We run lessons in a group of primary schools and want a white humanoid service robot that talks, drives about and gestures with its arms and head. A small prototype workshop, used to one-off models and light machine parts, will build it.

1. Ten robots a year. Materials, bought parts and outside work: at most €600 each. There is no money for moulds, and the shop can't handle a single piece longer, wider or higher than 370 mm.
2. With arms down: 650 to 850 mm high, at most 420 mm wide and 340 mm deep. At most 6.5 kg, so that one teacher can carry it.
3. It drives at 0.15 m/s or more on hard, level floors with dips of up to 1 mm, and turns on the spot within a 420 mm circle with its arms down. Its running gear is covered to within 15 mm of the floor.
4. It stays standing on a 5 degree tilt, with the arms in any position.
5. Each arm swings by itself from 20 degrees behind to 100 degrees in front, and from hanging to level within 2 s. The arms carry nothing. The end of an arm may press with 12 N at most.
6. The head turns 50 degrees each way.
7. Arms and head keep their pose when power is cut, and find their rest pose after switch-on.
8. It speaks stored lessons, clear at 8 m, started from a phone or on the robot.
9. A small wireless camera looks ahead from the forehead.
10. One stop control halts all movement and leaves speech and phone link working.
11. It runs 1.5 hours on a charge. Our chargers take loose 18650 cells, which staff must be able to change with one hand tool.
12. It survives 55 °C in a parked van, with the cells removed.
13. Every motor and circuit board can be reached for repair without cutting or repainting.

---

## What the numbers ask for

I estimate 5.8 kg, so the floor carries 57 N. An arm of about 0.28 kg reaches 288 mm from the shoulder axis. Held level it needs about 0.28 × 9.81 × 0.144 = 0.4 N m. The 12 N limit at its end allows 12 × 0.288 = 3.5 N m. The shoulder drive has to lie between these two.

Mean power is estimated at 14 W, so 1.5 hours take 21 Wh.

| Question | Option | At the brief's limits | Verdict |
|---|---|---|---|
| Floor contact | Two driven wheels 54 mm behind centre, one caster 108 mm ahead | 54 mm to the rear tipping edge; the hem sweeps a 408 mm circle | Little left on either |
| | Driven wheels on the centre line, casters ahead and behind | 70 mm to the nearest edge; 369 mm circle | Taken |
| Arm and head drive | Hobby servos | An unpowered arm can sink | Fails need 7 |
| | Worm gearmotors | The worm holds the pose | Taken |
| Shells | Moulded | Moulds for pieces this large against a €6,000 yearly budget | Too dear |
| | Filament printed | No tooling | Taken |
| Body | One shell | About 540 mm high | Over 370 mm |
| | Split at the waist | 268 and about 275 mm high | Taken |
| Battery | Two cells in series | 7.4 V × 2.6 Ah = 19 Wh | Too little |
| | Three cells in series | 11.1 V × 2.6 Ah = 29 Wh | Taken |

## Four wheels on a floor that isn't flat

With four contacts on a rigid plate, any dip under the axle would leave the driven wheels hanging. So each caster stands on a tongue cut into the 3 mm aluminium base plate, 46 mm wide and free on three sides. I estimate 18 N/mm for each, still to be tested. The casters then lift the wheels clear only in a dip of 57 / (2 × 18) = 1.6 mm. A 1 mm dip leaves 57 − 36 = 21 N on the wheels. A tongue clamped at its root, 68 mm from the swivel, would however have 3EI/L³ = 69 N/mm and lift them at 0.4 mm. So the bending of the whole plate has to be worked out, and the tongues lengthened if each stays above 23 N/mm, which leaves the wheels 57 − 46 = 11 N for their grip.

The 80 mm wheels stand 220 mm apart, each on a 60 rpm gearmotor. Steering comes from their difference in speed. To reach 0.25 m/s in half a second takes 2.9 N, and rolling drag perhaps 2 N more: 4.9 × 0.04 / 2 = 0.1 N m a wheel, against a rating of 0.4.

## A shoulder that spares the gearbox

An arm fixed straight to the 6 mm motor shaft would hang on the gearbox alone. Instead, a turned hub runs in a 20 × 32 × 7 bearing and grips the shaft with a set screw on its flat. A snap ring holds the hub in the bearing, and a retainer holds the bearing in its printed housing.

The 400:1 motor gives 1.0 N m rated and 2.5 N m peak, at 90 degrees/s. That covers the 0.4 N m and stays below 3.5. A black spigot, screwed to the hub, carries the arm on a 34 mm square. A lug on the housing runs in the spigot's arc slot and stops the arm 5 degrees beyond its range of −30 to 120 degrees. At a radius of 30 mm the lug takes 2.5 / 0.03 = 83 N.

Both shoulder motors and the neck motor hang in one printed bridge, so the three shafts are located by one piece.

## A head that turns with a camera lead in it

The neck repeats the shoulder with a 40 × 52 × 7 bearing and a 750:1 motor, 48 degrees/s, with stops 5 degrees beyond 60 each way. The camera's lead passes 42 mm off the axis, through an arc slot of 80 degrees. Over the last 20 degrees of turn on either side the lead has to lean.

## Stopping the motors without silencing the robot

A latching switch on the back opens the motor supply only. Controller, radio and audio have their own 5 V converter ahead of it. Three driver modules give 2 A a channel; a stalled motor draws 1.3 A. The 5 A fuse may blow if all five stall together, at 6.5 A. That would silence the speech too, so the motors need a smaller fuse of their own behind the stop switch.

Each motor has a plain brushed drive without an encoder, which serves the price. A magnet and a Hall switch mark the rest pose of each arm and the head, and moves are timed from there.

One loom runs up the back with a 15-pin plug at the waist. Its leads, and those of the control panel, are long enough to lower the chassis while still plugged in. Battery, main switch and stop switch have different plugs, so none fits another's place.

## What each piece is made from

PETG softens near 75 °C. PLA softens at about 55 to 60 °C, too close to the van's 55 °C.

| Pieces | Material | Process | What it asks of the shape |
|---|---|---|---|
| Skirt, torso, doors, head halves, ears, arms, shoulder housings | PETG, mostly 3 mm walls | Printed, filled, painted white | The skirt prints waist down, so flange and gussets need no support |
| Neck, visor, lens bezel, spigots, elbow sleeves | Black PETG | Printed, unpainted | Colour changes only where pieces meet |
| Bridge, neck seat, tray, wheel rims, speaker ring | PETG | Printed | Both kinds of bearing seat, here and in the shoulder housings, are bored afterwards |
| Base plate, motor brackets, retainers | Aluminium 5052-H32 | Laser cut; brackets bent once | Flat outlines; plate edges chamfered on the mill |
| Shoulder and neck hubs | Aluminium 6061-T6 | Turned, drilled in a jig | All diameters on one axis |
| Wheel hubs | Steel 11SMnPb30 | Turned, blackened | Threads in a 4 mm flange |
| Distribution board | FR4 | Etched | Sockets for radio, audio and loom |

Gearmotors, bearings, casters, tyres, electronic modules, switches and speaker are bought. Screws that work loose by turning or shaking have a nylon patch, because liquid thread lock crazes PETG.

## Building it, and getting back in

1. Fit the neck bearing seat into the torso's collar. Bring the bridge, with its three motors, up through the waist and screw it on.
2. Push the shoulder housings in from the sides, screw them to the bridge and tighten the set screws. Add spigots and arms.
3. Fit the neck, then the face with its camera, then the rear of the head.
4. Screw the skirt, with speaker and switches, to the torso.
5. Build wheels, casters, cell holder and boards on the base plate, plug in the loom and fix the plate from below with six screws.
6. Insert the cells and close both doors.

A 140 × 104 mm back cover opens to the upper motors. A 112 × 70 mm hatch opens to the cells.

## Check against the brief

| Need | Verdict |
|---|---|
| 1. Cost, tooling, piece size | Cost not costed, so €600 isn't shown: all parts and outside work have to be priced before release; printing, brushed motors and stock modules serve it. No moulds. Largest piece 334 mm: met |
| 2. Size, mass | 758 high, 369 wide, 300 deep: met. 5.8 kg estimated: to be weighed |
| 3. Driving | π × 80 mm × 1 rev/s = 0.25 m/s at 12 V, about 0.2 at 11.1 V after the drivers' loss: met. Turning circle 369 mm with arms down, hem 12 mm up: met. 1 mm dips: not shown; the tongues' stiffness is to be worked out, then tested |
| 4. Tilt | With the centre of mass taken at half height and both arms level ahead, 59 mm remain to the edge: atan(59 / 379) = 8.9 degrees. The front tongue gives 57 × 47 / (18 × 94²) = 0.017 rad, so 5 degrees become 6. Met on estimated masses |
| 5. Arms | −30 to 120 degrees: met. Level in 90 / (90 × 0.78) = 1.3 s at 11.1 V: met. At the end 2.5 / 0.288 = 8.7 N, plus 1.4 N of weight when lowering: met |
| 6. Head | 60 degrees each way: met; the lead's bending at the ends is to be tested |
| 7. Holding and homing | Held by the worms: met. Homing: to be tested |
| 8. Speech | Radio, three buttons and stored audio fitted: met. Clarity at 8 m from 3 W: to be tested from in front, since the speaker faces backward and may have to move |
| 9. Camera | Looks ahead, tilted 15 degrees up: met |
| 10. Stop | All five motors are fed through the latching switch, the 5 V converter from ahead of it: met |
| 11. Running time, cells | 29 Wh against 21: met on the estimated 14 W. Two screws, one hex key: met |
| 12. 55 °C | To be tested, above all the printed bearing seats |
| 13. Repair | Two doors and a chassis that drops out. The upper motors' screws lie under the shoulder housings and the neck's bearing seat, which unscrew once arms, head and neck are off: met |

Trade-offs I accept:

- Sills and ramps are beyond the base, since a dip of at most about 1.6 mm unloads the driven wheels.
- Timed moves drift as the cells run down, until the next pass of a home switch.

Still open:

- The wheel motors' 0.4 N m is unconfirmed, and has to be measured on the bench.
- Each shoulder has a single ball bearing, so the motor's shaft shares the tilting load, most of all when an arm is pushed sideways. That load has to be worked out, and a second bearing added if the shaft can't take it.
- A worm can't yield. A pupil who pushes an arm's end with more than 8.7 N exceeds the motor's peak torque. A clutch that slips below it is needed between hub and spigot, and isn't in the model yet.

design.py (build123d, millimetres) builds the pieces and their assembly, and ends with product, the parts list, where each made piece names the folder of its shop programs. Its other words: bodies: what moves as one, the first standing still; joins: how the copies of a body hold; joints: a tree, each at 0 in the pose drawn; rolls: how it runs on the floor; cables: drawn only; order: each copy with the way it comes from, and how far; show: about six seconds of the product at work; along: threaded on before the wire is fixed; yearly: how many are made in a year; spec: the ratings, loads, sizes and flows of such a product; drives: what moves each axis; tools: tool points with their payload; tolerances: datums, sizes and fits that matter, by piece. Part 1 of 3:

FILE: design.py
"""JAX, a talking classroom robot: printed shells on a two-wheel base, with two swinging arms and a turning head."""
import functools
import math
from collections import namedtuple

from build123d import *


# ---------------------------------------------------------------- axes
WHEEL_D, TRACK = 80, 220
HEM_Z, WAIST_Z, SHOULDER_Z, HEAD_Z = 12, 280, 498, 570
ARM_RANGE, HEAD_RANGE = (-30, 120), (-60, 60)
OVERTRAVEL = 5                                # from the end of a range to its stop
SIDES = (1, -1)                               # left, right

# ---------------------------------------------------------------- skin
WALL = 3
GAP, FIT, GLUE, LEAD = 1, 0.2, 0.2, 0.5       # running gap, slip fit and room for glue a side, lead-in chamfer
# Skirt and torso as level ellipses: height, half width
FIGURE = [(0, 167, 150), (44, 166, 149), (104, 158, 140), (164, 142, 121), (234, 123, 98), (280, 115, 87), (343, 108, 82), (385, 111, 85),
          (430, 116.5, 89), (470, 112.5, 86), (505, 108.5, 78), (528, 106.5, 69), (540, 102.5, 62), (548, 91, 54), (553, 72, 41), (555, 48, 24)]
SEAM = 0.5                                    # chamfer on each side of the waist seam
# The panel groove of the skirt: half of its centre line (x, z), from the middle of the apron to the hip
GROOVE_W, GROOVE_DEPTH, GROOVE_Z, GROOVE_END = 4, 1.8, 265, 45
GROOVE_LINE = [(0, 63), (30, 64.5), (49, 72), (58, 91), (62, 125), (67, 190), (71, 229), (77, 252), (88, 262), (104, GROOVE_Z)]
# Upper arm from the shoulder ring's centre: inner point (x, z), outer point (x, z), half depth
RING_X, RING_T, SHOULDER_D = 121.5, 4, 76
UPPER_ARM = [((0, -38), (0, 38), 38), ((2, -39), (14, 33.5), 37.5), ((3, -41), (27, 24), 37), ((3, -44), (39, 12), 36), ((2, -48), (49, -5), 35),
             ((0, -54), (54.5, -25), 34), ((-2.5, -63), (58, -47), 33.5), ((-5, -77), (59, -70), 33), ((-6, -95), (57.5, -95), 32.5), ((-5.5, -120), (55, -120), 31),
             ((-3, -144), (52, -144), 29), ((0, -166), (50, -166), 27)]
ELBOW_X, ELBOW_Z, ELBOW_T, ELBOW = 25, -166, 3, (25, 27)
# The forearm below the elbow's centre: drop, half width, half depth; and its centre line, which curves forward: drop, reach
FOREARM = [(0, 24.5, 26.5), (17, 22.5, 26), (35, 21, 25.5), (53, 19.5, 24.5), (71, 18, 23), (88, 15.5, 20.5), (100, 13, 17.5), (107, 10.5, 14), (111, 7.5, 9.5), (113, 3, 4)]
FOREARM_LINE = [(-17, -2), (0, 0), (17, 5), (35, 14), (53, 25), (71, 36), (88, 47), (113, 61), (130, 70)]
NECK_D, NECK_DISC_D, NECK_CONE_H, NECK_H = 123, 180, 8, 35
# Head from its underside: the barrel of the face, and the chin that is cut back from it
FACE = [(-4, 102, 92), (20, 112.5, 102), (62, 118.5, 107), (102, 119, 108), (137, 115, 104), (158, 109, 100), (194, 95, 89)]
CHIN = [(-3, 89, 88.5), (0, 92, 90.5), (6, 101, 93), (14, 110.5, 97), (26, 119, 104), (42, 128, 114)]
HEAD_H, CROWN_R = 188, (212, 152)             # the crown's radii across and from front to back
HUMP_TOP, HUMP_W, HUMP_SLOPE, HUMP_R, BROW_R = 176, 34, 50, 12, 5
VISOR_Z, VISOR_END_Y, VISOR_T, VISOR_LEDGE, VISOR_GLUE = (66, 136), -46, 2, 6, 0.1
MOUTH_Y, MOUTH_Z, MOUTH, MOUTH_DEPTH, MOUTH_R = -105, 41, (57, 13), 2.5, 128
LENS_Z, LENS_Y, LENS_TILT, BEZEL, BEZEL_T, BEZEL_R = 153.5, -101, 15, 22.5, 4, (5, 8)
EAR_Z, EAR, EAR_X, EAR_BEVEL = 84, (122, 78), (100, 126), (10, 6)

# ---------------------------------------------------------------- fasteners
CLEAR, FAR_CLEAR = {3: 3.4, 4: 4.5}, 4          # ISO 273 medium; for M3 screws that stand far apart in two prints
INSERT_D, INSERT_L, INSERT_HOLE = {3: 4, 4: 5}, {3: 5, 4: 6}, {3: 7, 4: 8}
CLINCH_HOLE, COUNTERBORE, BOSS_D, SEAT_T = 5.4, 6.5, 11, 5    # SEAT_T: plastic under the head of a cap screw
DOWEL_D, DOWEL_L, DOWEL_IN = 4, 12, 8
TAPPING_PILOT = 2.3                           # for thread-forming screws 2.9
SHEET_T, BEND_R = 2, 2

# ---------------------------------------------------------------- drives
# JGY-370 worm gearmotor about its shaft, from its mounting face: 4 M3 on 33 x 18, shaft 6 with a flat
GEARBOX, GEARBOX_NOSE, MOTOR_POST = (32, 46, 22), 15, 3
MOTOR_HOLES, MOTOR_THREAD = [(x, y) for x in (-9, 9) for y in (9, -24)], 7
CAN_D, CAN_L, CAN_X = 24.4, 31, 3.5
SHAFT_D, SHAFT_PLAY, SHAFT_L, SHAFT_FLAT, SHAFT_HOLE = 6, 0.03, 15.5, 2.5, 10
# A joint, from the motor's face outward. bearing: 6804 and 6808; groove and clip: snap rings SW 20 and SW 40, which have no lugs
Joint = namedtuple("Joint", "bearing groove clip flange_d bolt_circle journal_z shoulder_z face_z lip_d tower_d retainer_circle")
SHOULDER = Joint(bearing=(20, 32, 7), groove=(19.2, 1.3), clip=(1.75, 1.2), flange_d=23.5, bolt_circle=14, journal_z=27, shoulder_z=38, face_z=43.5, lip_d=29.5, tower_d=50, retainer_circle=41)
NECK = Joint(bearing=(40, 52, 7), groove=(39, 1.6), clip=(2.3, 1.5), flange_d=43.5, bolt_circle=28, journal_z=16, shoulder_z=28, face_z=34, lip_d=49.5, tower_d=70, retainer_circle=61)
BRIDGE_T, BRIDGE_DEPTH, BRIDGE_DROP, PILOT_D, PILOT_H = 5, 64, 36, 44, 2
HUB_Z, HUB_NOSE_D, HUB_BORE_L, HUB_PILOT, HUB_THREAD, SET_SCREW_Z = 5.5, 16, 12, (8, 3), 9, 11
BEARING_PLAY, ACCESS_D, MOTOR_SCREW_SINK = 0.2, 6, 2
JOURNAL_PRESS, SEAT_PRESS = 0.01, 0.08        # a bearing's interference on its hub and in its printed seat
SHOULDER_MOTOR_X, NECK_MOTOR_Z, NECK_MOTOR_TURN = RING_X - SHOULDER.face_z, 519, 45
SHOULDER_PITCH_R, NECK_PITCH_R, LUG_ANGLE = 30, 45, 8       # circles of stop lug, magnet and home switch; half of a lug
HOME_SWITCH, MAGNET = (6, 25), (6, 3)
SPIGOT, SPIGOT_L, ARM_SCREW_Z, ARM_PLUG = 34, 14, 7.5, 16
SLEEVE, SLEEVE_L = (20, 21), 8
COLLAR_D, COLLAR_LEDGE = NECK_D + 2 * GAP, 6
COLLAR_SCREWS = [(x, y) for x in (-25, 25) for y in (-49, 49)]
SEAT_SCREWS = [(x, y) for x in (-35, 35) for y in (-23, 23)]
LEAD_R, LEAD_SLOT_W, LEAD_SLOT_ANGLE = 42, 8, 40            # the camera lead's way through the neck

# ---------------------------------------------------------------- head
FLOOR_T, TONGUE_D, LIP = 4, 124, (2, 4)
HEAD_SCREWS = [(-50, 14), (50, 14), (-26, 45), (26, 45)]
HEAD_DOWEL_X, HEAD_DOWEL_Y = 32, -41
SHELL_SCREWS = [(-80, 20), (80, 20), (-72, 150), (72, 150)]
CAMERA_BOARD, CAMERA_DEPTH, CAMERA_PITCH, LENS_D = (32, 22), 13, 25, 12

# ---------------------------------------------------------------- waist, back and base
WAIST_FLANGE, WAIST_DOWEL_X = 4, 104
TORSO_OPENING, SKIRT_OPENING = (99, 72), (92, 62)
WAIST_SCREWS = [(x, y) for x in (-62, 62) for y in (-60, 60)]
SOCKET_Y, SOCKET_PITCH, SOCKET_BODY, SOCKET_SHELL, SOCKET_TAB = 68, 33.3, (27.5, 10.7, 10), (24.6, 8, 6), 8     # D-sub DA-15, IEC 60807-3
SOCKET_FLANK, SOCKET_R = 10, 3                # slope and corners of its rear shell
GRIP = 0.04                                   # by which a plug or a card sits tight
SADDLE_Z = 372
PANEL_AT, PANEL_TILT, PANEL, PANEL_FLARE = (0, 90, 208), 18, (132, 76), 30
SPEAKER_X, SPEAKER_D, SPEAKER_SEAT, SPEAKER_CIRCLE, SPEAKER_RIM = 30, 50, (68, 7), 59, 3
GASKET_T, GASKET_SQUEEZED = 3, 2.1            # foam, squeezed 30%
BUTTONS, MAIN_SWITCH, STOP_SWITCH = [(-18, -23), (-18, 0), (-18, 23)], (-47, -20), (-47, 14)
ROCKER, BUTTON_D, STOP_D = (19, 12.7), 12, 16
# The skirt's hatch, for the cells, and the torso's back cover, for the three motors and their set screws
Door = namedtuple("Door", "size z screw_x seat_y")
HATCH, BACK, DOOR_LEDGE = Door(size=(112, 70), z=125, screw_x=46, seat_y=120), Door(size=(140, 104), z=444, screw_x=60, seat_y=66), 5
PLATE_Z, PLATE_T, PLATE, PLATE_END_R = 62, 3, (159.5, 142.5), 133
EDGE_BREAK, LEAF_CORNER_R = 0.4, 2            # chamfer on both faces of the plate's outline and cut-outs; where a slot opens into its relief
PLATE_SCREWS = [(151 * math.cos(math.radians(a)), 134 * math.sin(math.radians(a))) for a in range(0, 360, 60)]
TYRE_W, RIM_D, RIM_BOSS, WHEEL_CUT = 20, 68, 12, (27, 74)
WHEEL_HUB_Z, WHEEL_HUB_BODY, WHEEL_HUB_FLANGE, WHEEL_HUB_PILOT, WHEEL_CIRCLE, WHEEL_SET_Z = 3, (15, 9), (27, 4), (10, 2), 20, 5
WHEEL_MOTOR_X = TRACK / 2 - WHEEL_HUB_Z - WHEEL_HUB_BODY[1] - WHEEL_HUB_FLANGE[1]
BRACKET_Y, BRACKET_DROP, BRACKET_LEG, BRACKET_NUTS = (-32, 17), 17, 26, [(-15, -22), (-15, 7)]
CASTER_Y, CASTER_PLATE, CASTER_PITCH, CASTER_TRAIL, CASTER_WHEEL = 108, 42, 32, 14, (40, 16)
LEAF_W, LEAF_ROOT, LEAF_SLOT, LEAF_RELIEF = 46, 40, 4, 20     # the plate's two tongues that carry the casters, about 18 N a mm
GROMMET_AT, GROMMET_HOLE = (WHEEL_MOTOR_X - MOTOR_POST - GEARBOX[2] / 2, -86), 10
PILLARS, PILLAR_H = [(x, y) for x in (-46, 46) for y in (-75, 75)], 20
TRAY_OUTLINE, TRAY_T, TRAY_BOSS = [(106, -95), (106, 46), (82, 97), (40, 97), (40, 122)], 3, (7, 6)

# ---------------------------------------------------------------- electrics
PCB_T, PCB_HOLE = 1.6, 3.2
CONTROLLER, CONTROLLER_AT = (101.6, 53.3), (-52, -60)                          # Arduino Mega 2560
CONTROLLER_HOLES = [(-36.8, -24.1), (-35.6, 24.1), (45.7, -24.1), (39.4, 24.1)]
# Runs of its header pins: place of the first, way to the next, names
PIN_PITCH = 2.54
PIN_RUNS = [((-12.7, -24.1), (1, 0), "5V GND"), ((0, -24.1), (1, 0), "A0 A1"), ((-19.3, 24.1), (1, 0), "D12 D11 D10 D9 D8"), ((-5.1, 24.1), (1, 0), "D7 D6 D5 D4 D3 D2"),
            ((17.8, 24.1), (1, 0), "D14 D15 D16 D17 D18 D19"), ((43.2, 21.6), (0, -1), "D22 D24"), ((45.7, 21.6), (0, -1), "D23 D25"), ((45.7, 1.3), (0, -1), "D39 D41 D43 D45 D47 D49")]
DRIVER, DRIVER_PITCH, DRIVERS_AT = 43, 37, [(-66, 14), (0, 14), (66, 14)]      # L298N modules: wheels, neck, shoulders
HOLDER, HOLDER_AT, HOLDER_FLOOR = (60, 77, 18), (0, 81), 4
CELL, CELL_BAY, CELL_PITCH = (18.4, 65), 18.8, 19.7                            # three 18650 cells
HOLDER_HOLES = [(x, y) for x in (-34.5, 34.5) for y in (-30, 30)]
PROTECTION, PROTECTION_AT, PROTECTION_HOLES = (22, 50), (-64, 68), [(0, -21), (0, 21)]
BOARD, BOARD_AT, BOARD_R = (90, 70), (55, -55), 3
BOARD_HOLES = [(x, y) for x in (-40.5, 40.5) for y in (-30.5, 30.5)]
# Centres of the distribution board's plugs and modules
PLUGS = {"wheel power": (-29, 28), "neck power": (-18, 28), "shoulder power": (-7, 28), "stop switch": (4, 28), "main switch": (16, 28), "battery": (30, 28),
         "controller": (-38.5, 0), "speaker": (-27, -29), "buttons": (-11, -29), "loom": (8, -29)}
AUDIO_AT, RADIO_AT = (-20, -9), (26, -31)


# ================================================================ the skin, from which the shells are cut
def between(low, high):
    """A box between two corners."""
    return Solid.make_box(*(b - a for a, b in zip(low, high)), Plane(origin=low))


def oval_body(rows, inset, count, start=0, end=1):
    """A smooth body through level ellipses, or the room that lies inset under its skin."""
    outline = Edge.make_spline([Vector(a, b, z) for z, a, b in rows])
    with BuildPart() as body:
        for k in range(count + 1):
            along = start + (end - start) * k / count
            at, way = outline @ along, outline % along
            leans = [math.atan2(-way.X, way.Z), math.atan2(-way.Y, way.Z)]
            drop = inset * sum(map(math.sin, leans)) / 2
            a, b = (half - (inset - drop * math.sin(lean)) / math.cos(lean) for half, lean in zip((at.X, at.Y), leans))
            with BuildSketch(Plane.XY.offset(at.Z - drop)):
                Ellipse(a, min(a, b))
        loft()
    return body.part


@functools.cache
def skirt_body(inset=0):
    return oval_body(FIGURE, inset, 10, end=0.5)


@functools.cache
def torso_body(inset=0):
    return oval_body(FIGURE, inset, 24, start=0.44)


@functools.cache
def back_body(inset):
    return oval_body(FIGURE, inset, 10, start=0.58, end=0.84)


@functools.cache
def face_barrel(inset=0):
    return oval_body(FACE, inset, 7)


@functools.cache
def head_body(inset=0):
    """The barrel of the face under a low crown with the lens hump, over a cut-back chin."""
    across, along = (r - inset for r in CROWN_R)
    top, half = HEAD_H - inset, 130
    with BuildPart() as crown:
        with BuildSketch(Plane.XY.offset(top - along)):
            with BuildLine():
                rim = along - across + math.sqrt(across ** 2 - half ** 2)
                ThreePointArc((-half, rim), (0, along), (half, rim))
                Polyline((half, rim), (half, 0), (-half, 0), (-half, rim))
            make_face()
        revolve(axis=Axis((0, 0, top - along), (1, 0, 0)), revolution_arc=180)
        add(between((-half, -half, -10), (half, half, VISOR_Z[0] + 40)))
        with BuildSketch(Plane.XZ) as hump:
            ridge, rise = HUMP_W / 2 - inset * math.tan(math.radians(HUMP_SLOPE / 2)), 30
            foot, z = ridge + rise / math.tan(math.radians(HUMP_SLOPE)), HUMP_TOP - inset
            Polygon((-foot, z - rise), (foot, z - rise), (ridge, z), (-ridge, z), align=None)
            fillet(hump.vertices().group_by(Axis.Y)[-1], HUMP_R - inset)
        extrude(amount=half - 10)
    with BuildPart() as undercut:
        add(between((-150, -150, -20), (150, 150, CHIN[-1][0] - 6)))
        add(oval_body(CHIN, inset, 8), mode=Mode.SUBTRACT)
    with BuildPart() as head:
        add(face_barrel(inset))
        add(crown.part, mode=Mode.INTERSECT)
        add(undercut.part, mode=Mode.SUBTRACT)
        split(bisect_by=Plane.XY.offset(inset * FLOOR_T / WALL))
        if not inset:
            fillet([edge for edge in head.faces().sort_by(SortBy.AREA)[-1].edges() if edge.bounding_box().min.Z > VISOR_Z[1]], BROW_R)
    return head.part


@functools.cache
def upper_arm_body(inset=0):
    """Ellipses that fan round the shoulder's bend and run down to the elbow."""
    spans = [(Vector(x0, 0, z0), Vector(x1, 0, z1), depth) for (x0, z0), (x1, z1), depth in UPPER_ARM]
    with BuildPart() as body:
        for inner, outer, depth in spans:
            with BuildSketch(Plane(origin=(inner + outer) / 2, x_dir=(0, 1, 0), z_dir=Vector(0, 1, 0).cross(outer - inner))):
                Ellipse(depth - inset, (outer - inner).length / 2 - inset)
        sweep(path=Edge.make_spline([(inner + outer) / 2 for inner, outer, _ in spans]), multisection=True)
    return body.part


def forearm_centre(z):
    return Vector(Edge.make_spline([Vector(0, -reach, -drop) for drop, reach in FOREARM_LINE]).intersect(Plane.XY.offset(z))[0])


def forearm_body(inset=0, end=1, count=24):
    outline = Edge.make_spline([Vector(half, depth, -drop) for drop, half, depth in FOREARM])
    with BuildPart() as body:
        for half, depth, z in outline.positions([end * k / count for k in range(count + 1)]):
            with BuildSketch(Plane(origin=forearm_centre(z), x_dir=(0, 1, 0), z_dir=(0, 0, 1))):
                Ellipse(depth - inset, half - inset)
        loft()
    return body.part


# ================================================================ features that many pieces share
UP, CUT, KEEP = (Align.CENTER, Align.CENTER, Align.MIN), Mode.SUBTRACT, Mode.INTERSECT
FAR = 200                                     # beyond the skin


def rod(d, low, high, mode=Mode.ADD):
    with Locations((0, 0, low)):
        Cylinder(d / 2, high - low, align=UP, mode=mode)


def bore(d, low, high):
    rod(d, low, high, CUT)


def slab(width, depth, low, high, mode=Mode.ADD):
    with Locations((0, 0, low)):
        Box(width, depth, high - low, align=UP, mode=mode)


def taper(d_low, d_high, low, high, mode=Mode.ADD):
    with Locations((0, 0, low)):
        Cone(d_low / 2, d_high / 2, high - low, align=UP, mode=mode)


def pointed_bore(d, depth):
    bore(d, 0, depth)
    taper(d, 0.4, depth, depth + 0.7 * d, CUT)


def polar(r, angle):
    return r * math.cos(math.radians(angle)), r * math.sin(math.radians(angle))


def sector(r_in, r_out, start, end, z):
    """A level sketch: part of a ring, between two angles."""
    with BuildSketch(Plane.XY.offset(z)) as sketch:
        with BuildLine():
            for r in (r_in, r_out):
                CenterArc((0, 0), r, start, end - start)
            for angle in (start, end):
                Line(polar(r_in, angle), polar(r_out, angle))
        make_face()
    return sketch.sketch


def half_section(points):
    """A sketch to revolve about Z, from (radius, z) corners."""
    with BuildSketch(Plane.XZ) as sketch:
        Polygon(*points, align=None)
    return sketch.sketch


def facing(origin, way):
    """A place whose +Z points that way."""
    return Plane(origin=origin, z_dir=way).location


def clipped(part, body):
    with BuildPart() as inside:
        add(part)
        add(body, mode=KEEP)
    return inside.part


def outside_of(part, body):
    with BuildPart() as outside:
        add(part)
        add(body, mode=CUT)
    return outside.part


PANEL_PLANE = Plane(origin=PANEL_AT, x_dir=(-1, 0, 0), z_dir=(0, *polar(1, PANEL_TILT)))
LENS_PLANE = Plane(origin=(0, LENS_Y, LENS_Z), x_dir=(1, 0, 0), z_dir=(0, *polar(1, 180 - LENS_TILT)))
BACKWARD = (0, 1, 0)
SPEAKER_SCREWS = [(SPEAKER_X + x, y) for x, y in (polar(SPEAKER_CIRCLE / 2, a) for a in (0, 120, 240))]
HOUSING_SCREWS = [polar(SHOULDER_PITCH_R, a) for a in range(45, 360, 90)]
CASTER_SCREWS = [(x, side * CASTER_Y + y) for side in SIDES for x in (-CASTER_PITCH / 2, CASTER_PITCH / 2) for y in (-CASTER_PITCH / 2, CASTER_PITCH / 2)]
BRACKET_SCREWS = [(side * (WHEEL_MOTOR_X + x), side * y) for side in SIDES for x, y in BRACKET_NUTS]
GROMMETS = [(side * GROMMET_AT[0], side * GROMMET_AT[1]) for side in SIDES]
DRIVER_HOLES = [(x * DRIVER_PITCH / 2, y * DRIVER_PITCH / 2) for x in SIDES for y in SIDES]
TRAY_SCREWS = [(x + u, y + v) for (x, y), holes in [(CONTROLLER_AT, CONTROLLER_HOLES), (BOARD_AT, BOARD_HOLES), (HOLDER_AT, HOLDER_HOLES), (PROTECTION_AT, PROTECTION_HOLES),
                                                    *((at, DRIVER_HOLES) for at in DRIVERS_AT)] for u, v in holes]
PLATE_TOP = PLATE_Z + PLATE_T
TRAY_Z = PLATE_TOP + PILLAR_H
BOARDS_Z = TRAY_Z + TRAY_T + TRAY_BOSS[1]
SEAT_Z = NECK_MOTOR_Z + BRIDGE_T
NECK_Z = NECK_MOTOR_Z + NECK.face_z
TERMINAL_REACH = 10                           # from a driver's terminal to where its lead turns


def retainer_screws(joint):
    return [polar(joint.retainer_circle / 2, a) for a in (90, 210, 330)]


def hub_screws(circle, start=0):
    return [polar(circle / 2, a) for a in range(start, 360, 90)]


def door_screws(door):
    return [facing((side * door.screw_x, door.seat_y, door.z), BACKWARD) for side in SIDES]


def door_prism(door, grow):
    with BuildPart() as prism:
        with BuildSketch(Plane.XZ.offset(-FAR)):
            with Locations((0, door.z)):
                RectangleRounded(door.size[0] + 2 * grow, door.size[1] + 2 * grow, 12 + grow)
        extrude(amount=FAR - door.seat_y + 25)
    return prism.part


def door_frame(door, body):
    """The ledge and the two lugs behind a door."""
    with BuildPart() as frame:
        add(outside_of(door_prism(door, DOOR_LEDGE), body(2 * WALL)))
        add(door_prism(door, -DOOR_LEDGE), mode=CUT)
        with Locations(*[(side * (door.screw_x + 7), door.seat_y - 4, door.z) for side in SIDES]):
            Box(24, 8, BOSS_D)
    return frame.part


def door_opening(door, body):
    add(outside_of(door_prism(door, 0), body(WALL + FIT)), mode=CUT)
    with Locations(*door_screws(door)):
        bore(BOSS_D + 1, 0, 20)
        bore(INSERT_D[3], -8, 0)


def door_leaf(door, body):
    with BuildPart() as leaf:
        add(outside_of(door_prism(door, -2 * FIT), body(WALL)))
        with Locations(*door_screws(door)):
            rod(BOSS_D, 0, 20)
            bore(CLEAR[3], 0, WALL)
            bore(COUNTERBORE, WALL, 30)
        add(body(), mode=KEEP)
    return leaf.part


# ================================================================ skirt
def panel_well(grow):
    """The flared well of the control panel."""
    with BuildPart() as well:
        for height in (-grow, 30):
            flare = 2 * (grow / math.cos(math.radians(PANEL_FLARE)) + height * math.tan(math.radians(PANEL_FLARE)))
            with BuildSketch(PANEL_PLANE.offset(height)):
                RectangleRounded(PANEL[0] + flare, PANEL[1] + flare, 8 + flare / 2)
        loft()
    return well.part


def panel_groove():
    """The vee groove that outlines the apron and runs on round both hips."""
    outline = Edge.make_spline([Vector(a, b, z) for z, a, b in FIGURE])

    def on_skin(angle, z):
        a, b, _ = outline.intersect(Plane.XY.offset(z))[0]
        u, v = polar(1, angle)
        return Vector(a * u, b * v, z)

    apron = Edge.make_spline([Vector(x, z) for x, z in GROOVE_LINE], tangents=[Vector(1, 0), Vector(1, 0)])
    half = [(-math.degrees(math.acos(x / on_skin(0, z).X)), z) for x, z, _ in apron.positions([k / 24 for k in range(25)])]
    half += [(angle, GROOVE_Z) for angle in range(-18, GROOVE_END + 1, 9)]
    stations = [(-180 - angle, z) for angle, z in half[:0:-1]] + half
    path = Edge.make_spline([on_skin(*station) for station in stations])
    corners = []
    for angle, z in stations:
        at = on_skin(angle, z)
        out = (on_skin(angle + 1, z) - at).cross(on_skin(angle, z + 1) - at).normalized()
        across = path.tangent_at(at).cross(out).normalized() * GROOVE_W
        corners.append([at - out * GROOVE_DEPTH, at + out * GROOVE_DEPTH + across, at + out * GROOVE_DEPTH - across])
    rails = [Edge.make_spline(list(rail), parameters=list(range(len(rail)))) for rail in zip(*corners)]
    flanks = [Face.make_surface_from_curves(rails[k - 1], rails[k]) for k in range(3)]
    return Solid(Shell(flanks + [Face(Wire.make_polygon(corners[end])) for end in (0, -1)]))


def make_skirt():
    flange_z, (seat_d, seat_h) = WAIST_Z - WAIST_FLANGE, SPEAKER_SEAT
    with BuildPart() as fittings:
        # Gussets for the base plate
        for x, y in PLATE_SCREWS:
            with BuildSketch(Plane(origin=(x, y, PLATE_TOP), x_dir=(x, y, 0), z_dir=(y, -x, 0))):
                Polygon((-6, 0), (16, 0), (16, 34), (-6, 10), align=None)
            extrude(amount=6, both=True)
        # Ledge and lugs of the hatch, and the control panel's well
        add(door_frame(HATCH, skirt_body))
        add(panel_well(WALL))
        with Locations(PANEL_PLANE.location * Pos(SPEAKER_X, 0, -WALL)):
            rod(seat_d, -seat_h, 1)
    with BuildPart() as room:
        add(clipped(between((-FAR, -FAR, HEM_Z - 1), (FAR, FAR, flange_z)), skirt_body(WALL)))
        add(fittings.part, mode=CUT)
    with BuildPart() as skirt:
        add(clipped(between((-FAR, -FAR, HEM_Z), (FAR, FAR, WAIST_Z)), skirt_body()))
        chamfer(skirt.edges().group_by(Axis.Z)[-1], SEAM)
        add(panel_groove(), mode=CUT)
        add(room.part, mode=CUT)
        with Locations(*[(x, y, PLATE_TOP) for x, y in PLATE_SCREWS]):
            bore(INSERT_D[4], 0, INSERT_HOLE[4])
        # Waist flange: opening, room for the loom's plug, screws, a dowel hole and a dowel slot
        with BuildSketch(Plane.XY.offset(flange_z)):
            Ellipse(*SKIRT_OPENING)
            with Locations((0, SOCKET_Y - 4)):
                RectangleRounded(48, 26, 4)
            with Locations(*WAIST_SCREWS):
                Circle(CLEAR[4] / 2)
            with Locations((WAIST_DOWEL_X, 0)):
                Circle(DOWEL_D / 2 + FIT)
            with Locations((-WAIST_DOWEL_X, 0)):
                SlotCenterToCenter(1.5, DOWEL_D + 2 * FIT)
        extrude(amount=WAIST_FLANGE, mode=CUT)
        # Hatch opening with its rebate
        door_opening(HATCH, skirt_body)
        # Control panel: speaker seat, sound holes, buttons and switches
        add(panel_well(0), mode=CUT)
        with Locations(PANEL_PLANE.location * Pos(0, 0, -WALL)):
            with Locations((SPEAKER_X, 0)):
                bore(SPEAKER_D - 4, -seat_h, 0)
                bore(SPEAKER_D + 3 * FIT, -seat_h, SPEAKER_RIM + GASKET_SQUEEZED - seat_h)
            with Locations(*SPEAKER_SCREWS):
                bore(INSERT_D[3], -seat_h, INSERT_HOLE[3] - seat_h)
            with Locations(*BUTTONS):
                bore(BUTTON_D + 2 * FIT, 0, WALL)
            with Locations(STOP_SWITCH):
                bore(STOP_D + 2 * FIT, 0, WALL)
            with Locations(MAIN_SWITCH):
                slab(ROCKER[0] + 2 * FIT, ROCKER[1] + 2 * FIT, 0, WALL, CUT)
        with BuildSketch(PANEL_PLANE):
            with Locations((SPEAKER_X, 0)):
                Circle(1.5)
                for row in (1, 2, 3):
                    with PolarLocations(6.5 * row, 6 * row):
                        Circle(1.5)
        extrude(amount=-WALL, mode=CUT)
    return skirt.part


def make_hatch():
    """Closes the way to the cells."""
    return door_leaf(HATCH, skirt_body)


def make_speaker_ring():
    with BuildPart() as ring:
        with BuildSketch():
            Circle(SPEAKER_SEAT[0] / 2)
            Circle(SPEAKER_D / 2 - 3, mode=CUT)
            with PolarLocations(SPEAKER_CIRCLE / 2, len(SPEAKER_SCREWS)):
                Circle(CLEAR[3] / 2, mode=CUT)
        extrude(amount=WALL)
    return ring.part


# ================================================================ torso
def socket_outline(grow):
    """The D of the waist socket's rear shell."""
    with BuildSketch() as outline:
        Trapezoid(SOCKET_BODY[0] - 2 * SOCKET_R, SOCKET_BODY[1] - 2 * SOCKET_R, 90 - SOCKET_FLANK)
        offset(amount=SOCKET_R + grow)
    return outline.sketch


def make_torso():
    ledge_z, ledge_y = SEAT_Z - COLLAR_LEDGE, BRIDGE_DEPTH / 2 + GAP
    with BuildPart() as room:
        add(clipped(between((-FAR, -FAR, WAIST_Z + WAIST_FLANGE), (FAR, FAR, HEAD_Z)), torso_body(WALL)))
        # The back cover's frame, the collar's tube, and a saddle for the loom
        add(door_frame(BACK, back_body), mode=CUT)
        bore(COLLAR_D + 2 * WALL, ledge_z, HEAD_Z)
        with BuildSketch(Plane.YZ):
            Polygon((SOCKET_Y - 7, SADDLE_Z), (SOCKET_Y - 7, SADDLE_Z + 8), (SOCKET_Y + 17, SADDLE_Z + 8), (SOCKET_Y + 17, SADDLE_Z - 26), align=None)
        extrude(amount=18, both=True, mode=CUT)
    with BuildPart() as fittings:
        # Bosses for inserts and dowels, and the tab of the waist socket
        with Locations(*WAIST_SCREWS, *[(side * WAIST_DOWEL_X, 0) for side in SIDES]):
            rod(BOSS_D + 1, WAIST_Z, WAIST_Z + 14)
        with Locations((0, SOCKET_Y + 4)):
            slab(44, 26, WAIST_Z, WAIST_Z + SOCKET_TAB)
    with BuildPart() as torso:
        add(clipped(between((-FAR, -FAR, WAIST_Z), (FAR, FAR, HEAD_Z)), torso_body()))
        chamfer(torso.edges().group_by(Axis.Z)[0], SEAM)
        add(room.part, mode=CUT)
        with BuildSketch(Plane.XY.offset(WAIST_Z)):
            Ellipse(*TORSO_OPENING)
        extrude(amount=WAIST_FLANGE, mode=CUT)
        add(clipped(fittings.part, torso_body(WALL / 2)))
        # Collar, with a ledge ahead of and behind the bridge
        bore(COLLAR_D, SEAT_Z, HEAD_Z)
        bore(COLLAR_D - 26, ledge_z, SEAT_Z)
        slab(COLLAR_D + 10, 2 * ledge_y, ledge_z - 1, SEAT_Z + LEAD, CUT)
        with Locations(*COLLAR_SCREWS):
            bore(INSERT_D[3], ledge_z, SEAT_Z)
        with Locations(*[facing((0, 0, SHOULDER_Z), (side, 0, 0)) for side in SIDES]):
            bore(SHOULDER_D + GAP, SHOULDER_MOTOR_X, FAR)
        # The back's opening, the key's way to the neck's set screw, and the holes of the waist, whose pointed ends print without support
        door_opening(BACK, back_body)
        with Locations(facing((0, 0, NECK_MOTOR_Z + SET_SCREW_Z), BACKWARD)):
            bore(ACCESS_D, 0, FAR)
        with Locations((0, 0, WAIST_Z)):
            with Locations(*WAIST_SCREWS):
                pointed_bore(INSERT_D[4], INSERT_HOLE[4])
            with Locations(*[(side * WAIST_DOWEL_X, 0) for side in SIDES]):
                pointed_bore(DOWEL_D + GLUE, DOWEL_IN)
            with Locations((0, SOCKET_Y)):
                slab(29, 7, SADDLE_Z - WAIST_Z - 30, SADDLE_Z - WAIST_Z + 10, CUT)
                with GridLocations(SOCKET_PITCH, 0, 2, 1):
                    bore(TAPPING_PILOT, 0, SOCKET_TAB)
        extrude(socket_outline(1.5 * FIT).moved(Pos(0, SOCKET_Y, WAIST_Z)), amount=SOCKET_TAB, mode=CUT)
    return torso.part


def make_back_cover():
    """Closes the way to the three upper motors."""
    return door_leaf(BACK, torso_body)


# The motors' faces from the middle of the shoulder axis; +Z is the shaft
SHOULDER_FACES = [Rot(0, 0, turn) * Plane.YZ.offset(SHOULDER_MOTOR_X).location for turn in (0, 180)]
NECK_FACE = Pos(0, 0, NECK_MOTOR_Z - SHOULDER_Z) * Rot(0, 0, 180)
MOTOR_FACES = [*SHOULDER_FACES, NECK_FACE * Rot(0, 0, NECK_MOTOR_TURN)]


def make_bridge():
    """A deck for the neck's motor between two cheeks for the shoulders' motors."""
    x, z, half = SHOULDER_MOTOR_X, NECK_MOTOR_Z - SHOULDER_Z, BRIDGE_DEPTH / 2
    with BuildPart() as bridge:
        with BuildSketch(Plane.XZ.offset(-half)):
            Polygon((-x - BRIDGE_T, -BRIDGE_DROP), (x + BRIDGE_T, -BRIDGE_DROP), (x + BRIDGE_T, z + BRIDGE_T), (-x - BRIDGE_T, z + BRIDGE_T), align=None)
        extrude(amount=BRIDGE_DEPTH)
        with BuildSketch(Plane.XZ.offset(-half)) as inside:
            Polygon((-x, -BRIDGE_DROP), (x, -BRIDGE_DROP), (x, z), (-x, z), align=None)
            fillet(inside.vertices().group_by(Axis.Y)[-1], 4)
        extrude(amount=BRIDGE_DEPTH - WALL, mode=CUT)
        with BuildSketch(Plane.XZ.offset(half)):
            with Locations((0, -BRIDGE_DROP)):
                Trapezoid(2 * x - 20, 36, 45, align=(Align.CENTER, Align.MIN))
        extrude(amount=-WALL, mode=CUT)
        with Locations(*MOTOR_FACES):
            taper(PILOT_D, PILOT_D - 2 * PILOT_H, BRIDGE_T, BRIDGE_T + PILOT_H)
            taper(PILOT_D - 11, PILOT_D - 11 + 2 * PILOT_H, BRIDGE_T, BRIDGE_T + PILOT_H, CUT)
            bore(SHAFT_HOLE, 0, BRIDGE_T)
            with Locations(*MOTOR_HOLES):
                bore(CLEAR[3], 0, BRIDGE_T)
                bore(COUNTERBORE, BRIDGE_T - MOTOR_SCREW_SINK, BRIDGE_T + PILOT_H)
        with Locations(*SHOULDER_FACES):
            with Locations(*HOUSING_SCREWS):
                bore(INSERT_D[3], BRIDGE_T - INSERT_HOLE[3], BRIDGE_T)
        with Locations(NECK_FACE):
            with Locations(*SEAT_SCREWS, (-NECK_PITCH_R, 0)):
                bore(INSERT_D[3], 0, BRIDGE_T)
            extrude(sector(LEAD_R - LEAD_SLOT_W / 2, LEAD_R + LEAD_SLOT_W / 2, 270 - LEAD_SLOT_ANGLE, 270 + LEAD_SLOT_ANGLE, 0).moved(NECK_FACE), amount=BRIDGE_T, mode=CUT)
    return bridge.part


# ================================================================ joints; their pieces stand on the motor's face
def bearing_tower(joint):
    """The seat of a joint's bearing, the countersink for the bridge's pilot, the retainer's inserts and the key's way to the set screw."""
    outside, width = joint.bearing[1] - SEAT_PRESS, joint.bearing[2]
    top, seat, room = joint.shoulder_z + BEARING_PLAY, joint.shoulder_z - width, PILOT_D / 2 - PILOT_H
    throat = seat - 2 - max(room - joint.lip_d / 2, 6)
    revolve(half_section([(0, BRIDGE_T), (PILOT_D / 2 + FIT, BRIDGE_T), (room, BRIDGE_T + PILOT_H + FIT), (room, throat), (joint.lip_d / 2, seat - 2), (joint.lip_d / 2, seat),
                          (outside / 2, seat), (outside / 2, top - LEAD), (outside / 2 + LEAD, top), (0, top)]), Axis.Z, mode=CUT)
    with Locations(*retainer_screws(joint)):
        bore(INSERT_D[3], top - INSERT_HOLE[3] - 1, top)
    with Locations(facing((0, 0, SET_SCREW_Z), (0, -1, 0))):
        bore(ACCESS_D, 0, FAR)


def home_switch_seat(top):
    d, length = HOME_SWITCH
    bore(d + 2 * GLUE, top - length - GLUE, top)
    bore(d - 2, BRIDGE_T, top)


def make_shoulder_housing():
    """The white boss of the shoulder. Its inside is."""
    floor, deck, rim = BRIDGE_T + SEAT_T, SHOULDER.shoulder_z + BEARING_PLAY, SHOULDER.face_z - GAP
    with BuildPart() as housing:
        rod(SHOULDER_D, BRIDGE_T, rim)
        chamfer(housing.edges().filter_by(GeomType.CIRCLE), LEAD)
        bore(SHOULDER_D - 2 * WALL, floor, rim)
        rod(SHOULDER.tower_d, floor, deck)
        for middle in (90, 270):
            extrude(sector(SHOULDER.tower_d / 2 - 1, SHOULDER_D / 2 - 1, middle - 12, middle + 12, floor), amount=deck - floor, dir=(0, 0, 1))
        # The stop lug reaches into the spigot's arc slot
        extrude(sector(SHOULDER_PITCH_R - 3, SHOULDER_PITCH_R + 3, 270 - LUG_ANGLE, 270 + LUG_ANGLE, deck), amount=SHOULDER.face_z + RING_T - GAP / 2 - deck, dir=(0, 0, 1))
        bearing_tower(SHOULDER)
        with Locations((0, SHOULDER_PITCH_R)):
            home_switch_seat(rim)
        with Locations(*HOUSING_SCREWS):
            bore(CLEAR[3], BRIDGE_T, floor)
    return housing.part


NECK_SWITCH_TOP = NECK.face_z - 2


def make_neck_seat():
    """Rests in the collar, carries the neck's bearing above and the bridge below."""
    floor = BRIDGE_T + SEAT_T
    with BuildPart() as seat:
        rod(COLLAR_D - 3 * FIT, BRIDGE_T, floor)
        chamfer(seat.edges().group_by(Axis.Z)[0], LEAD)
        rod(NECK.tower_d, floor, NECK.shoulder_z + BEARING_PLAY)
        extrude(sector(NECK_PITCH_R - 6, NECK_PITCH_R + 5, 90 - LUG_ANGLE, 90 + LUG_ANGLE, floor), amount=NECK.face_z + 5 - floor, dir=(0, 0, 1))
        with Locations((0, NECK.tower_d / 2 + 2)):
            slab(8, 8, floor, NECK.shoulder_z)
        with Locations((-NECK_PITCH_R, 0)):
            rod(BOSS_D + 1, floor, NECK_SWITCH_TOP)
            home_switch_seat(NECK_SWITCH_TOP)
        bearing_tower(NECK)
        extrude(sector(LEAD_R - LEAD_SLOT_W / 2, LEAD_R + LEAD_SLOT_W / 2, 270 - LEAD_SLOT_ANGLE, 270 + LEAD_SLOT_ANGLE, BRIDGE_T), amount=SEAT_T, dir=(0, 0, 1), mode=CUT)
        with Locations(*COLLAR_SCREWS, *SEAT_SCREWS):
            bore(CLEAR[3], BRIDGE_T, floor)
    return seat.part


def joint_hub_outline(joint):
    """Corners (diameter, z) from the nose to the pilot, without the clip's groove."""
    journal, (pilot_d, pilot_h) = joint.bearing[0] + JOURNAL_PRESS, HUB_PILOT
    return [(HUB_NOSE_D - 2 * LEAD, HUB_Z), (HUB_NOSE_D, HUB_Z + LEAD), (HUB_NOSE_D, joint.journal_z), (journal - 2 * LEAD, joint.journal_z), (journal, joint.journal_z + LEAD),
            (journal, joint.shoulder_z), (joint.flange_d, joint.shoulder_z), (joint.flange_d, joint.face_z), (pilot_d, joint.face_z),
            (pilot_d, joint.face_z + pilot_h - LEAD), (pilot_d - 2 * LEAD, joint.face_z + pilot_h)]


def joint_hub(joint):
    outline, (groove_d, groove_w) = joint_hub_outline(joint), joint.groove
    clip_face = joint.shoulder_z - joint.bearing[2]
    with BuildPart() as hub:
        revolve(half_section([(0, HUB_Z), *[(d / 2, z) for d, z in outline], (0, outline[-1][1])]), Axis.Z)
        revolve(half_section([(groove_d / 2, clip_face - groove_w), (FAR, clip_face - groove_w), (FAR, clip_face), (groove_d / 2, clip_face)]), Axis.Z, mode=CUT)
        bore(SHAFT_D, HUB_Z, HUB_Z + HUB_BORE_L)
        bore(SHAFT_D - 0.2, HUB_Z, HUB_Z + HUB_BORE_L + 1)
        taper(SHAFT_D + 2 * LEAD, SHAFT_D, HUB_Z, HUB_Z + LEAD, CUT)
        with Locations(facing((0, 0, SET_SCREW_Z), (0, -1, 0))):
            bore(4, 0, HUB_NOSE_D)
        with Locations(*hub_screws(joint.bolt_circle)):
            bore(3, joint.face_z - HUB_THREAD, joint.face_z)
            bore(2.5, joint.face_z - HUB_THREAD - 1.5, joint.face_z)
    return hub.part


def make_shoulder_hub():
    """Carries the arm in the 6804 bearing and grips the motor's shaft."""
    return joint_hub(SHOULDER)


def make_neck_hub():
    """Carries the neck in the 6808 bearing and grips the motor's shaft."""
    return joint_hub(NECK)


def retainer(joint):
    with BuildPart() as ring:
        with BuildSketch():
            Circle(joint.tower_d / 2)
            Circle(joint.lip_d / 2, mode=CUT)
            with Locations(*retainer_screws(joint)):
                Circle(CLEAR[3] / 2, mode=CUT)
        extrude(amount=SHEET_T)
    return ring.part


def make_shoulder_retainer():
    """Holds the bearing's outer ring."""
    return retainer(SHOULDER)


def make_neck_retainer():
    """Holds the bearing's outer ring."""
    return retainer(NECK)


# ================================================================ arms
ARM_SWING = (ARM_RANGE[1] - ARM_RANGE[0]) / 2
SPIGOT_TURN = (ARM_RANGE[1] + ARM_RANGE[0]) / 2       # the spigot stands at mid range to its housing


def make_arm_spigot():
    """Its flange is the dark ring of the shoulder."""
    reach = ARM_SWING + OVERTRAVEL + LUG_ANGLE
    with BuildPart() as spigot:
        rod(SHOULDER_D, 0, RING_T)
        with BuildSketch(Plane.XY.offset(RING_T)):
            RectangleRounded(SPIGOT, SPIGOT, 4)
        extrude(amount=SPIGOT_L)
        chamfer(spigot.edges().group_by(Axis.Z)[-1], 2 * LEAD)
        bore(SPIGOT - 12, RING_T, RING_T + SPIGOT_L)
        bore(HUB_PILOT[0] + 1.5 * FIT, 0, RING_T)
        with Locations(*hub_screws(SHOULDER.bolt_circle, 45)):
            bore(CLEAR[3], 0, RING_T)
        extrude(sector(SHOULDER_PITCH_R - 3.5, SHOULDER_PITCH_R + 3.5, 270 - reach, 270 + reach, 0), amount=RING_T, dir=(0, 0, 1), mode=CUT)
        with Locations(*[polar(SHOULDER_PITCH_R, 90 - side * SPIGOT_TURN) for side in SIDES]):
            bore(MAGNET[0] + 2 * GLUE, 0, MAGNET[1])
        with Locations(*[facing((0, 0, RING_T + ARM_SCREW_Z), (*polar(1, a), 0)) for a in (0, 180, 270)]):
            bore(INSERT_D[3], 0, SPIGOT / 2)
    return spigot.part


ARM_SCREW_WAYS = [(0, *polar(1, a)) for a in (45, -45)]


@functools.cache
def make_left_upper_arm():
    with BuildPart() as room:
        add(upper_arm_body(WALL))
        with Locations(facing((0, 0, 0), (1, 0, 0))):
            bore(SHOULDER_D + 14, -10, ARM_PLUG)
        split(bisect_by=Plane.XY.offset(ELBOW_Z + SLEEVE_L))
    with BuildPart() as arm:
        add(upper_arm_body())
        add(room.part, mode=CUT)
        # The square socket stands on a corner, and bears on the two faces that the screws draw up
        with BuildSketch(Plane.YZ):
            with Locations((-FIT * math.sqrt(2), 0)):
                RectangleRounded(SPIGOT + 2 * FIT, SPIGOT + 2 * FIT, 3, rotation=45)
        extrude(amount=ARM_PLUG + 1, mode=CUT)
        with Locations(*[facing((ARM_SCREW_Z, 0, 0), way) for way in ARM_SCREW_WAYS]):
            bore(CLEAR[3], 0, SPIGOT / 2 + SEAT_T)
            bore(COUNTERBORE, SPIGOT / 2 + SEAT_T, SHOULDER_D)
        with BuildSketch(Plane.XY.offset(ELBOW_Z)):
            with Locations((ELBOW_X, 0)):
                Ellipse(*(half + GLUE for half in SLEEVE))
        extrude(amount=SLEEVE_L + 1, mode=CUT)
    return arm.part


def make_right_upper_arm():
    with BuildPart() as arm:
        add(mirror(make_left_upper_arm(), Plane.YZ, mode=Mode.PRIVATE))
    return arm.part


def make_elbow_sleeve():
    """Dowels the forearm to the upper arm; only the rim of its collar shows."""
    with BuildPart() as sleeve:
        with BuildSketch():
            Ellipse(*SLEEVE)
        extrude(amount=ELBOW_T / 2 + SLEEVE_L, both=True)
        chamfer(sleeve.edges().filter_by(GeomType.ELLIPSE), LEAD)
        with BuildSketch():
            Ellipse(*ELBOW)
        extrude(amount=ELBOW_T / 2, both=True)
        with BuildSketch():
            Ellipse(*(half - 2.5 for half in SLEEVE))
        extrude(amount=ELBOW_T / 2 + SLEEVE_L, both=True, mode=CUT)
    return sleeve.part


def make_forearm():
    with BuildPart() as forearm:
        add(forearm_body())
        add(clipped(between((-FAR, -FAR, -FAR), (FAR, FAR, -SLEEVE_L - 1)), forearm_body(WALL + 0.5, end=0.88)), mode=CUT)
        # The sleeve's socket runs out into the hollow
        for z, grow in ((0, GLUE), (-SLEEVE_L - 1, GLUE), (-2 * SLEEVE_L - 1, -4)):
            with BuildSketch(Plane.XY.offset(z)):
                Ellipse(*(half + grow for half in SLEEVE))
        loft(ruled=True, mode=CUT)
    return forearm.part


# ================================================================ neck and head
NECK_TOP = HEAD_Z - NECK_Z


def make_neck():
    """Stands on its hub."""
    r, under, reach = NECK_D / 2, NECK_TOP - FLOOR_T, HEAD_RANGE[1] + OVERTRAVEL + LUG_ANGLE
    with BuildPart() as neck:
        revolve(half_section([(0, 0), (NECK.flange_d / 2, 0), (NECK.flange_d / 2, under), (r - WALL, under), (r - WALL, NECK_TOP - NECK_H), (r, NECK_TOP - NECK_H),
                              (r, NECK_TOP - NECK_CONE_H), (NECK_DISC_D / 2, NECK_TOP - 1), (NECK_DISC_D / 2, NECK_TOP), (0, NECK_TOP)]), Axis.Z)
        # Two ribs meet the seat's stop lug
        for start in (270 + reach, 270 - reach - 6):
            extrude(sector(NECK.flange_d / 2 - 1, r - 1, start, start + 6, 0), amount=under, dir=(0, 0, 1))
        with Locations((NECK_PITCH_R, 0)):
            rod(BOSS_D, 0, under)
            bore(MAGNET[0] + 2 * GLUE, 0, MAGNET[1])
        with Locations(*HEAD_SCREWS):
            rod(BOSS_D, NECK_TOP - 10, under)
            bore(INSERT_D[3], NECK_TOP - INSERT_HOLE[3] - 1, NECK_TOP)
        with Locations(*[(side * HEAD_DOWEL_X, HEAD_DOWEL_Y) for side in SIDES]):
            rod(BOSS_D, NECK_TOP - 10, under)
            bore(DOWEL_D + GLUE, NECK_TOP - DOWEL_IN, NECK_TOP)
        bore(HUB_PILOT[0] + 1.5 * FIT, 0, NECK_TOP)
        with Locations(*hub_screws(NECK.bolt_circle)):
            bore(CLEAR[3], 0, NECK_TOP)
        with Locations((0, LEAD_R)):
            bore(LEAD_SLOT_W, under, NECK_TOP)
    return neck.part


def ear_prism(grow, start):
    """The ear's outline on both sides of the head, from x = start outward."""
    with BuildPart() as prism:
        with BuildSketch(Plane.YZ.offset(start)):
            with Locations((0, EAR_Z)):
                SlotOverall(EAR[0] + 2 * grow, EAR[1] + 2 * grow, rotation=90)
        extrude(amount=FAR - start)
        mirror(about=Plane.YZ)
    return prism.part


def visor_prism(grow):
    return between((-FAR, -FAR, VISOR_Z[0] - grow), (FAR, VISOR_END_Y + grow, VISOR_Z[1] + grow))


def bezel_outline(grow, height):
    """A square whose lower corners are rounder than its upper ones."""
    with BuildSketch() as outline:
        Rectangle(BEZEL + 2 * grow, BEZEL + 2 * grow)
        lower, upper = outline.vertices().group_by(Axis.Y)
        fillet(upper, BEZEL_R[0] + grow)
        fillet(outline.vertices().group_by(Axis.Y)[0], BEZEL_R[1] + grow)
    return outline.sketch.moved(Pos(0, 0, height))


SHELL_BOSSES = [facing((x, 0, z), BACKWARD) for x, z in SHELL_SCREWS]

def make_head_front():
    (lip_t, lip_l), crown = LIP, Plane.XZ.location * Pos(0, HEAD_H - CROWN_R[0])
    with BuildPart() as room:
        add(clipped(between((-FAR, -FAR, 0), (FAR, 1, FAR)), head_body(WALL)))
        # Backing of visor and mouth, the camera's pad, the ears' sockets and the screw bosses
        add(outside_of(between((-FAR, -FAR, MOUTH_Z - MOUTH[1]), (FAR, VISOR_END_Y + 2, VISOR_Z[1] + 3)), face_barrel(VISOR_T + 2)), mode=CUT)
        with Locations(LENS_PLANE.location):
            slab(*CAMERA_BOARD, -CAMERA_DEPTH, 0, CUT)
            slab(BEZEL + 6, BEZEL + 6, -BEZEL_T - 2, 0, CUT)
        add(ear_prism(WALL, EAR_X[0] - WALL), mode=CUT)
        with Locations(*SHELL_BOSSES):
            bore(BOSS_D, -FAR, 2)
    with BuildPart() as mouth:
        floor, lips = MOUTH_R - MOUTH_DEPTH, MOUTH[1] / 2 - MOUTH_DEPTH - 0.5
        revolve(half_section([(floor - 0.4, -lips), (floor + 7.6, -lips - 8), (floor + 8.4, lips + 8), (floor + 0.4, lips)]).moved(Pos(0, MOUTH_Y + MOUTH_R, MOUTH_Z)), Axis((0, MOUTH_Y + MOUTH_R, 0), (0, 0, 1)))
        corner_y = MOUTH_Y + MOUTH_R - math.sqrt(MOUTH_R ** 2 - (MOUTH[0] / 2) ** 2)
        for out in (-5, 9):
            with BuildSketch(Plane.XZ.offset(out - corner_y)):
                with Locations((0, MOUTH_Z)):
                    RectangleRounded(MOUTH[0] + 2 * out, MOUTH[1], 5)
        loft(mode=KEEP)
    with BuildPart() as front:
        add(clipped(between((-FAR, -FAR, -1), (FAR, 0, FAR)), head_body()))
        add(room.part, mode=CUT)
        # The floor's tongue and the lip under the crown centre the rear shell
        rod(TONGUE_D, 0, FLOOR_T)
        under = CROWN_R[0] - WALL
        extrude(sector(under - FIT - lip_t, under + 1, 65, 115, 0).moved(crown), amount=lip_l, dir=(0, -1, 0))
        extrude(sector(under - FIT - lip_t, under - FIT, 65, 115, 0).moved(crown), amount=lip_l, dir=BACKWARD)
        add(outside_of(visor_prism(0), face_barrel(VISOR_T)), mode=CUT)
        add(visor_prism(-VISOR_LEDGE), mode=CUT)
        add(mouth.part, mode=CUT)
        add(ear_prism(GLUE, EAR_X[0]), mode=CUT)
        add(ear_prism(-5, EAR_X[0] - 2 * WALL), mode=CUT)
        extrude(bezel_outline(GLUE, -BEZEL_T).moved(LENS_PLANE.location), amount=10, mode=CUT)
        with Locations(LENS_PLANE.location):
            slab(LENS_D + 4, LENS_D + 4, -CAMERA_DEPTH, -BEZEL_T, CUT)
            with GridLocations(CAMERA_PITCH, 0, 2, 1):
                bore(1.7, -CAMERA_DEPTH, 7 - CAMERA_DEPTH)
        with Locations(*SHELL_BOSSES):
            bore(INSERT_D[3], -INSERT_HOLE[3], 0)
        # The floor: room for the hub's screws, the lead, screws, a dowel hole and a dowel slot
        with BuildSketch():
            Circle(NECK.bolt_circle / 2 + 5)
            with Locations((0, LEAD_R)):
                Circle(LEAD_SLOT_W / 2)
            with Locations(*HEAD_SCREWS):
                Circle(CLEAR[3] / 2)
            with Locations((HEAD_DOWEL_X, HEAD_DOWEL_Y)):
                Circle(DOWEL_D / 2 + FIT)
            with Locations((-HEAD_DOWEL_X, HEAD_DOWEL_Y)):
                SlotCenterToCenter(1.5, DOWEL_D + 2 * FIT)
        extrude(amount=FLOOR_T, mode=CUT)
    return front.part


def make_head_rear():
    """The back of the head."""
    with BuildPart() as room:
        add(clipped(between((-FAR, -1, 0), (FAR, FAR, FAR)), head_body(WALL)))
        with Locations(*SHELL_BOSSES):
            bore(BOSS_D, -2, FAR)
    with BuildPart() as rear:
        add(clipped(between((-FAR, 0, -1), (FAR, FAR, FAR)), head_body()))
        add(room.part, mode=CUT)
        with Locations(*SHELL_BOSSES):
            bore(FAR_CLEAR, 0, SEAT_T)
            bore(COUNTERBORE + 0.5, SEAT_T, FAR)
        bore(TONGUE_D + 3 * FIT, 0, FLOOR_T)
        add(ear_prism(GLUE + FIT, EAR_X[0]), mode=CUT)
    return rear.part


def make_visor():
    with BuildPart() as visor:
        add(visor_prism(-FIT))
        add(face_barrel(), mode=KEEP)
        add(face_barrel(VISOR_T - VISOR_GLUE), mode=CUT)
    return visor.part


def make_ear():
    """A bevelled oval cup; its rim stands on z = 0."""
    height, (bevel_h, bevel_w) = EAR_X[1] - EAR_X[0], EAR_BEVEL
    with BuildPart() as ear:
        for wall, mode in ((0, Mode.ADD), (2.5, CUT)):
            for z, inset in ((0, wall), (height - bevel_h - wall / 4, wall), (height - wall, bevel_w + wall / 2)):
                with BuildSketch(Plane.XY.offset(z)):
                    SlotOverall(EAR[0] - 2 * inset, EAR[1] - 2 * inset, rotation=90)
            loft(ruled=True, mode=mode)
    return ear.part


def make_lens_bezel():
    with BuildPart() as bezel:
        extrude(bezel_outline(0, 0), amount=BEZEL_T)
        chamfer(bezel.edges().group_by(Axis.Z)[-1], LEAD)
        bore(LENS_D + 3 * FIT, 0, BEZEL_T)
        taper(LENS_D + 3 * FIT, LENS_D + 5, BEZEL_T / 2, BEZEL_T, CUT)
    return bezel.part


# ================================================================ base
def leaf_slot():
    x, end = LEAF_W / 2, CASTER_Y + LEAF_W / 2
    with BuildSketch() as slot:
        for grow, mode in ((LEAF_SLOT, Mode.ADD), (0, CUT)):
            RectangleRounded(2 * (x + grow), 2 * (end + grow), 4 + grow, mode=mode)
        split(bisect_by=Plane.XZ.offset(-LEAF_ROOT), keep=Keep.BOTTOM)
        with Locations(*[(side * (x + LEAF_RELIEF / 2), LEAF_ROOT) for side in SIDES]):
            Circle(LEAF_RELIEF / 2)
        fillet([corner for corner in slot.vertices() if math.isclose(abs(corner.X), x + LEAF_SLOT) and corner.Y < LEAF_ROOT + LEAF_RELIEF], LEAF_CORNER_R)
    return slot.sketch


def base_plate_flat():
    """Each caster stands on a springy tongue, so that the driven wheels keep their load on an uneven floor."""
    (a, b), r = PLATE, PLATE_END_R
    side_r = ((a - r) ** 2 + b ** 2 - r ** 2) / (2 * (b - r))
    turn = math.degrees(math.atan2(side_r - b, a - r))
    with BuildSketch() as flat:
        with BuildLine():
            for side, way in ((1, 0), (-1, 180)):
                CenterArc((side * (a - r), 0), r, way - turn, 2 * turn)
                CenterArc((0, side * (b - side_r)), side_r, way + turn, 180 - 2 * turn)
        make_face()
        with GridLocations(TRACK + 2, 0, 2, 1):
            RectangleRounded(*WHEEL_CUT, 4, mode=CUT)
        with PolarLocations(0, 2):
            add(leaf_slot(), mode=CUT)
        for spots, d in ((PLATE_SCREWS, CLEAR[4] + 1), (BRACKET_SCREWS, CLEAR[4]), (CASTER_SCREWS, CLINCH_HOLE), (PILLARS, CLEAR[3]), (GROMMETS, GROMMET_HOLE)):
            with Locations(*spots):
                Circle(d / 2, mode=CUT)
    return flat.sketch


def make_base_plate():
    with BuildPart() as plate:
        extrude(base_plate_flat(), amount=PLATE_T)
        # Outline and cut-outs are chamfered; the round holes are covered, and those of the clinch nuts must stay square
        contours = [wire for face in plate.faces().filter_by(Axis.Z) for wire in face.wires() if len(wire.edges()) > 1]
        chamfer([edge for wire in contours for edge in wire.edges()], EDGE_BREAK)
    return plate.part


BRACKET_TOP = PLATE_Z - WHEEL_D / 2
BRACKET_HOLES = [(y, -x) for x, y in MOTOR_HOLES]     # (y, z) with the motor lying level


def make_motor_bracket():
    """Its origin lies on the motor's face, on the wheel's axis."""
    t, top = SHEET_T, BRACKET_TOP
    with BuildPart() as bracket:
        with BuildSketch(Plane.XZ.offset(-BRACKET_Y[1])) as angle:
            Polygon((0, -BRACKET_DROP), (t, -BRACKET_DROP), (t, top), (-BRACKET_LEG, top), (-BRACKET_LEG, top - t), (0, top - t), align=None)
            fillet(angle.vertices().sort_by_distance((0, top - t))[0], BEND_R)
            fillet(angle.vertices().sort_by_distance((t, top))[0], BEND_R + t)
        extrude(amount=BRACKET_Y[1] - BRACKET_Y[0])
        with BuildSketch(Plane.YZ):
            Circle(SHAFT_HOLE / 2)
            with Locations(*BRACKET_HOLES):
                Circle(CLEAR[3] / 2)
        extrude(amount=t, mode=CUT)
        with Locations(*BRACKET_NUTS):
            bore(CLINCH_HOLE, top - t, top)
    return bracket.part


WHEEL_HUB_FACE = WHEEL_HUB_BODY[1] + WHEEL_HUB_FLANGE[1]


def wheel_hub_outline():
    (body_d, body_l), flange_d, (pilot_d, pilot_h) = WHEEL_HUB_BODY, WHEEL_HUB_FLANGE[0], WHEEL_HUB_PILOT
    return [(body_d - 2 * LEAD, 0), (body_d, LEAD), (body_d, body_l), (flange_d, body_l), (flange_d, WHEEL_HUB_FACE), (pilot_d, WHEEL_HUB_FACE),
            (pilot_d, WHEEL_HUB_FACE + pilot_h - LEAD), (pilot_d - 2 * LEAD, WHEEL_HUB_FACE + pilot_h)]


def make_wheel_hub():
    outline = wheel_hub_outline()
    with BuildPart() as hub:
        revolve(half_section([(SHAFT_D / 2, LEAD), (SHAFT_D / 2 + LEAD, 0), *[(d / 2, z) for d, z in outline], (SHAFT_D / 2, outline[-1][1])]), Axis.Z)
        with Locations(facing((0, 0, WHEEL_SET_Z), (0, -1, 0))):
            bore(4, 0, WHEEL_HUB_BODY[0])
        with Locations(*hub_screws(WHEEL_CIRCLE, 45)):
            bore(3, WHEEL_HUB_BODY[1], WHEEL_HUB_FACE)
    return hub.part
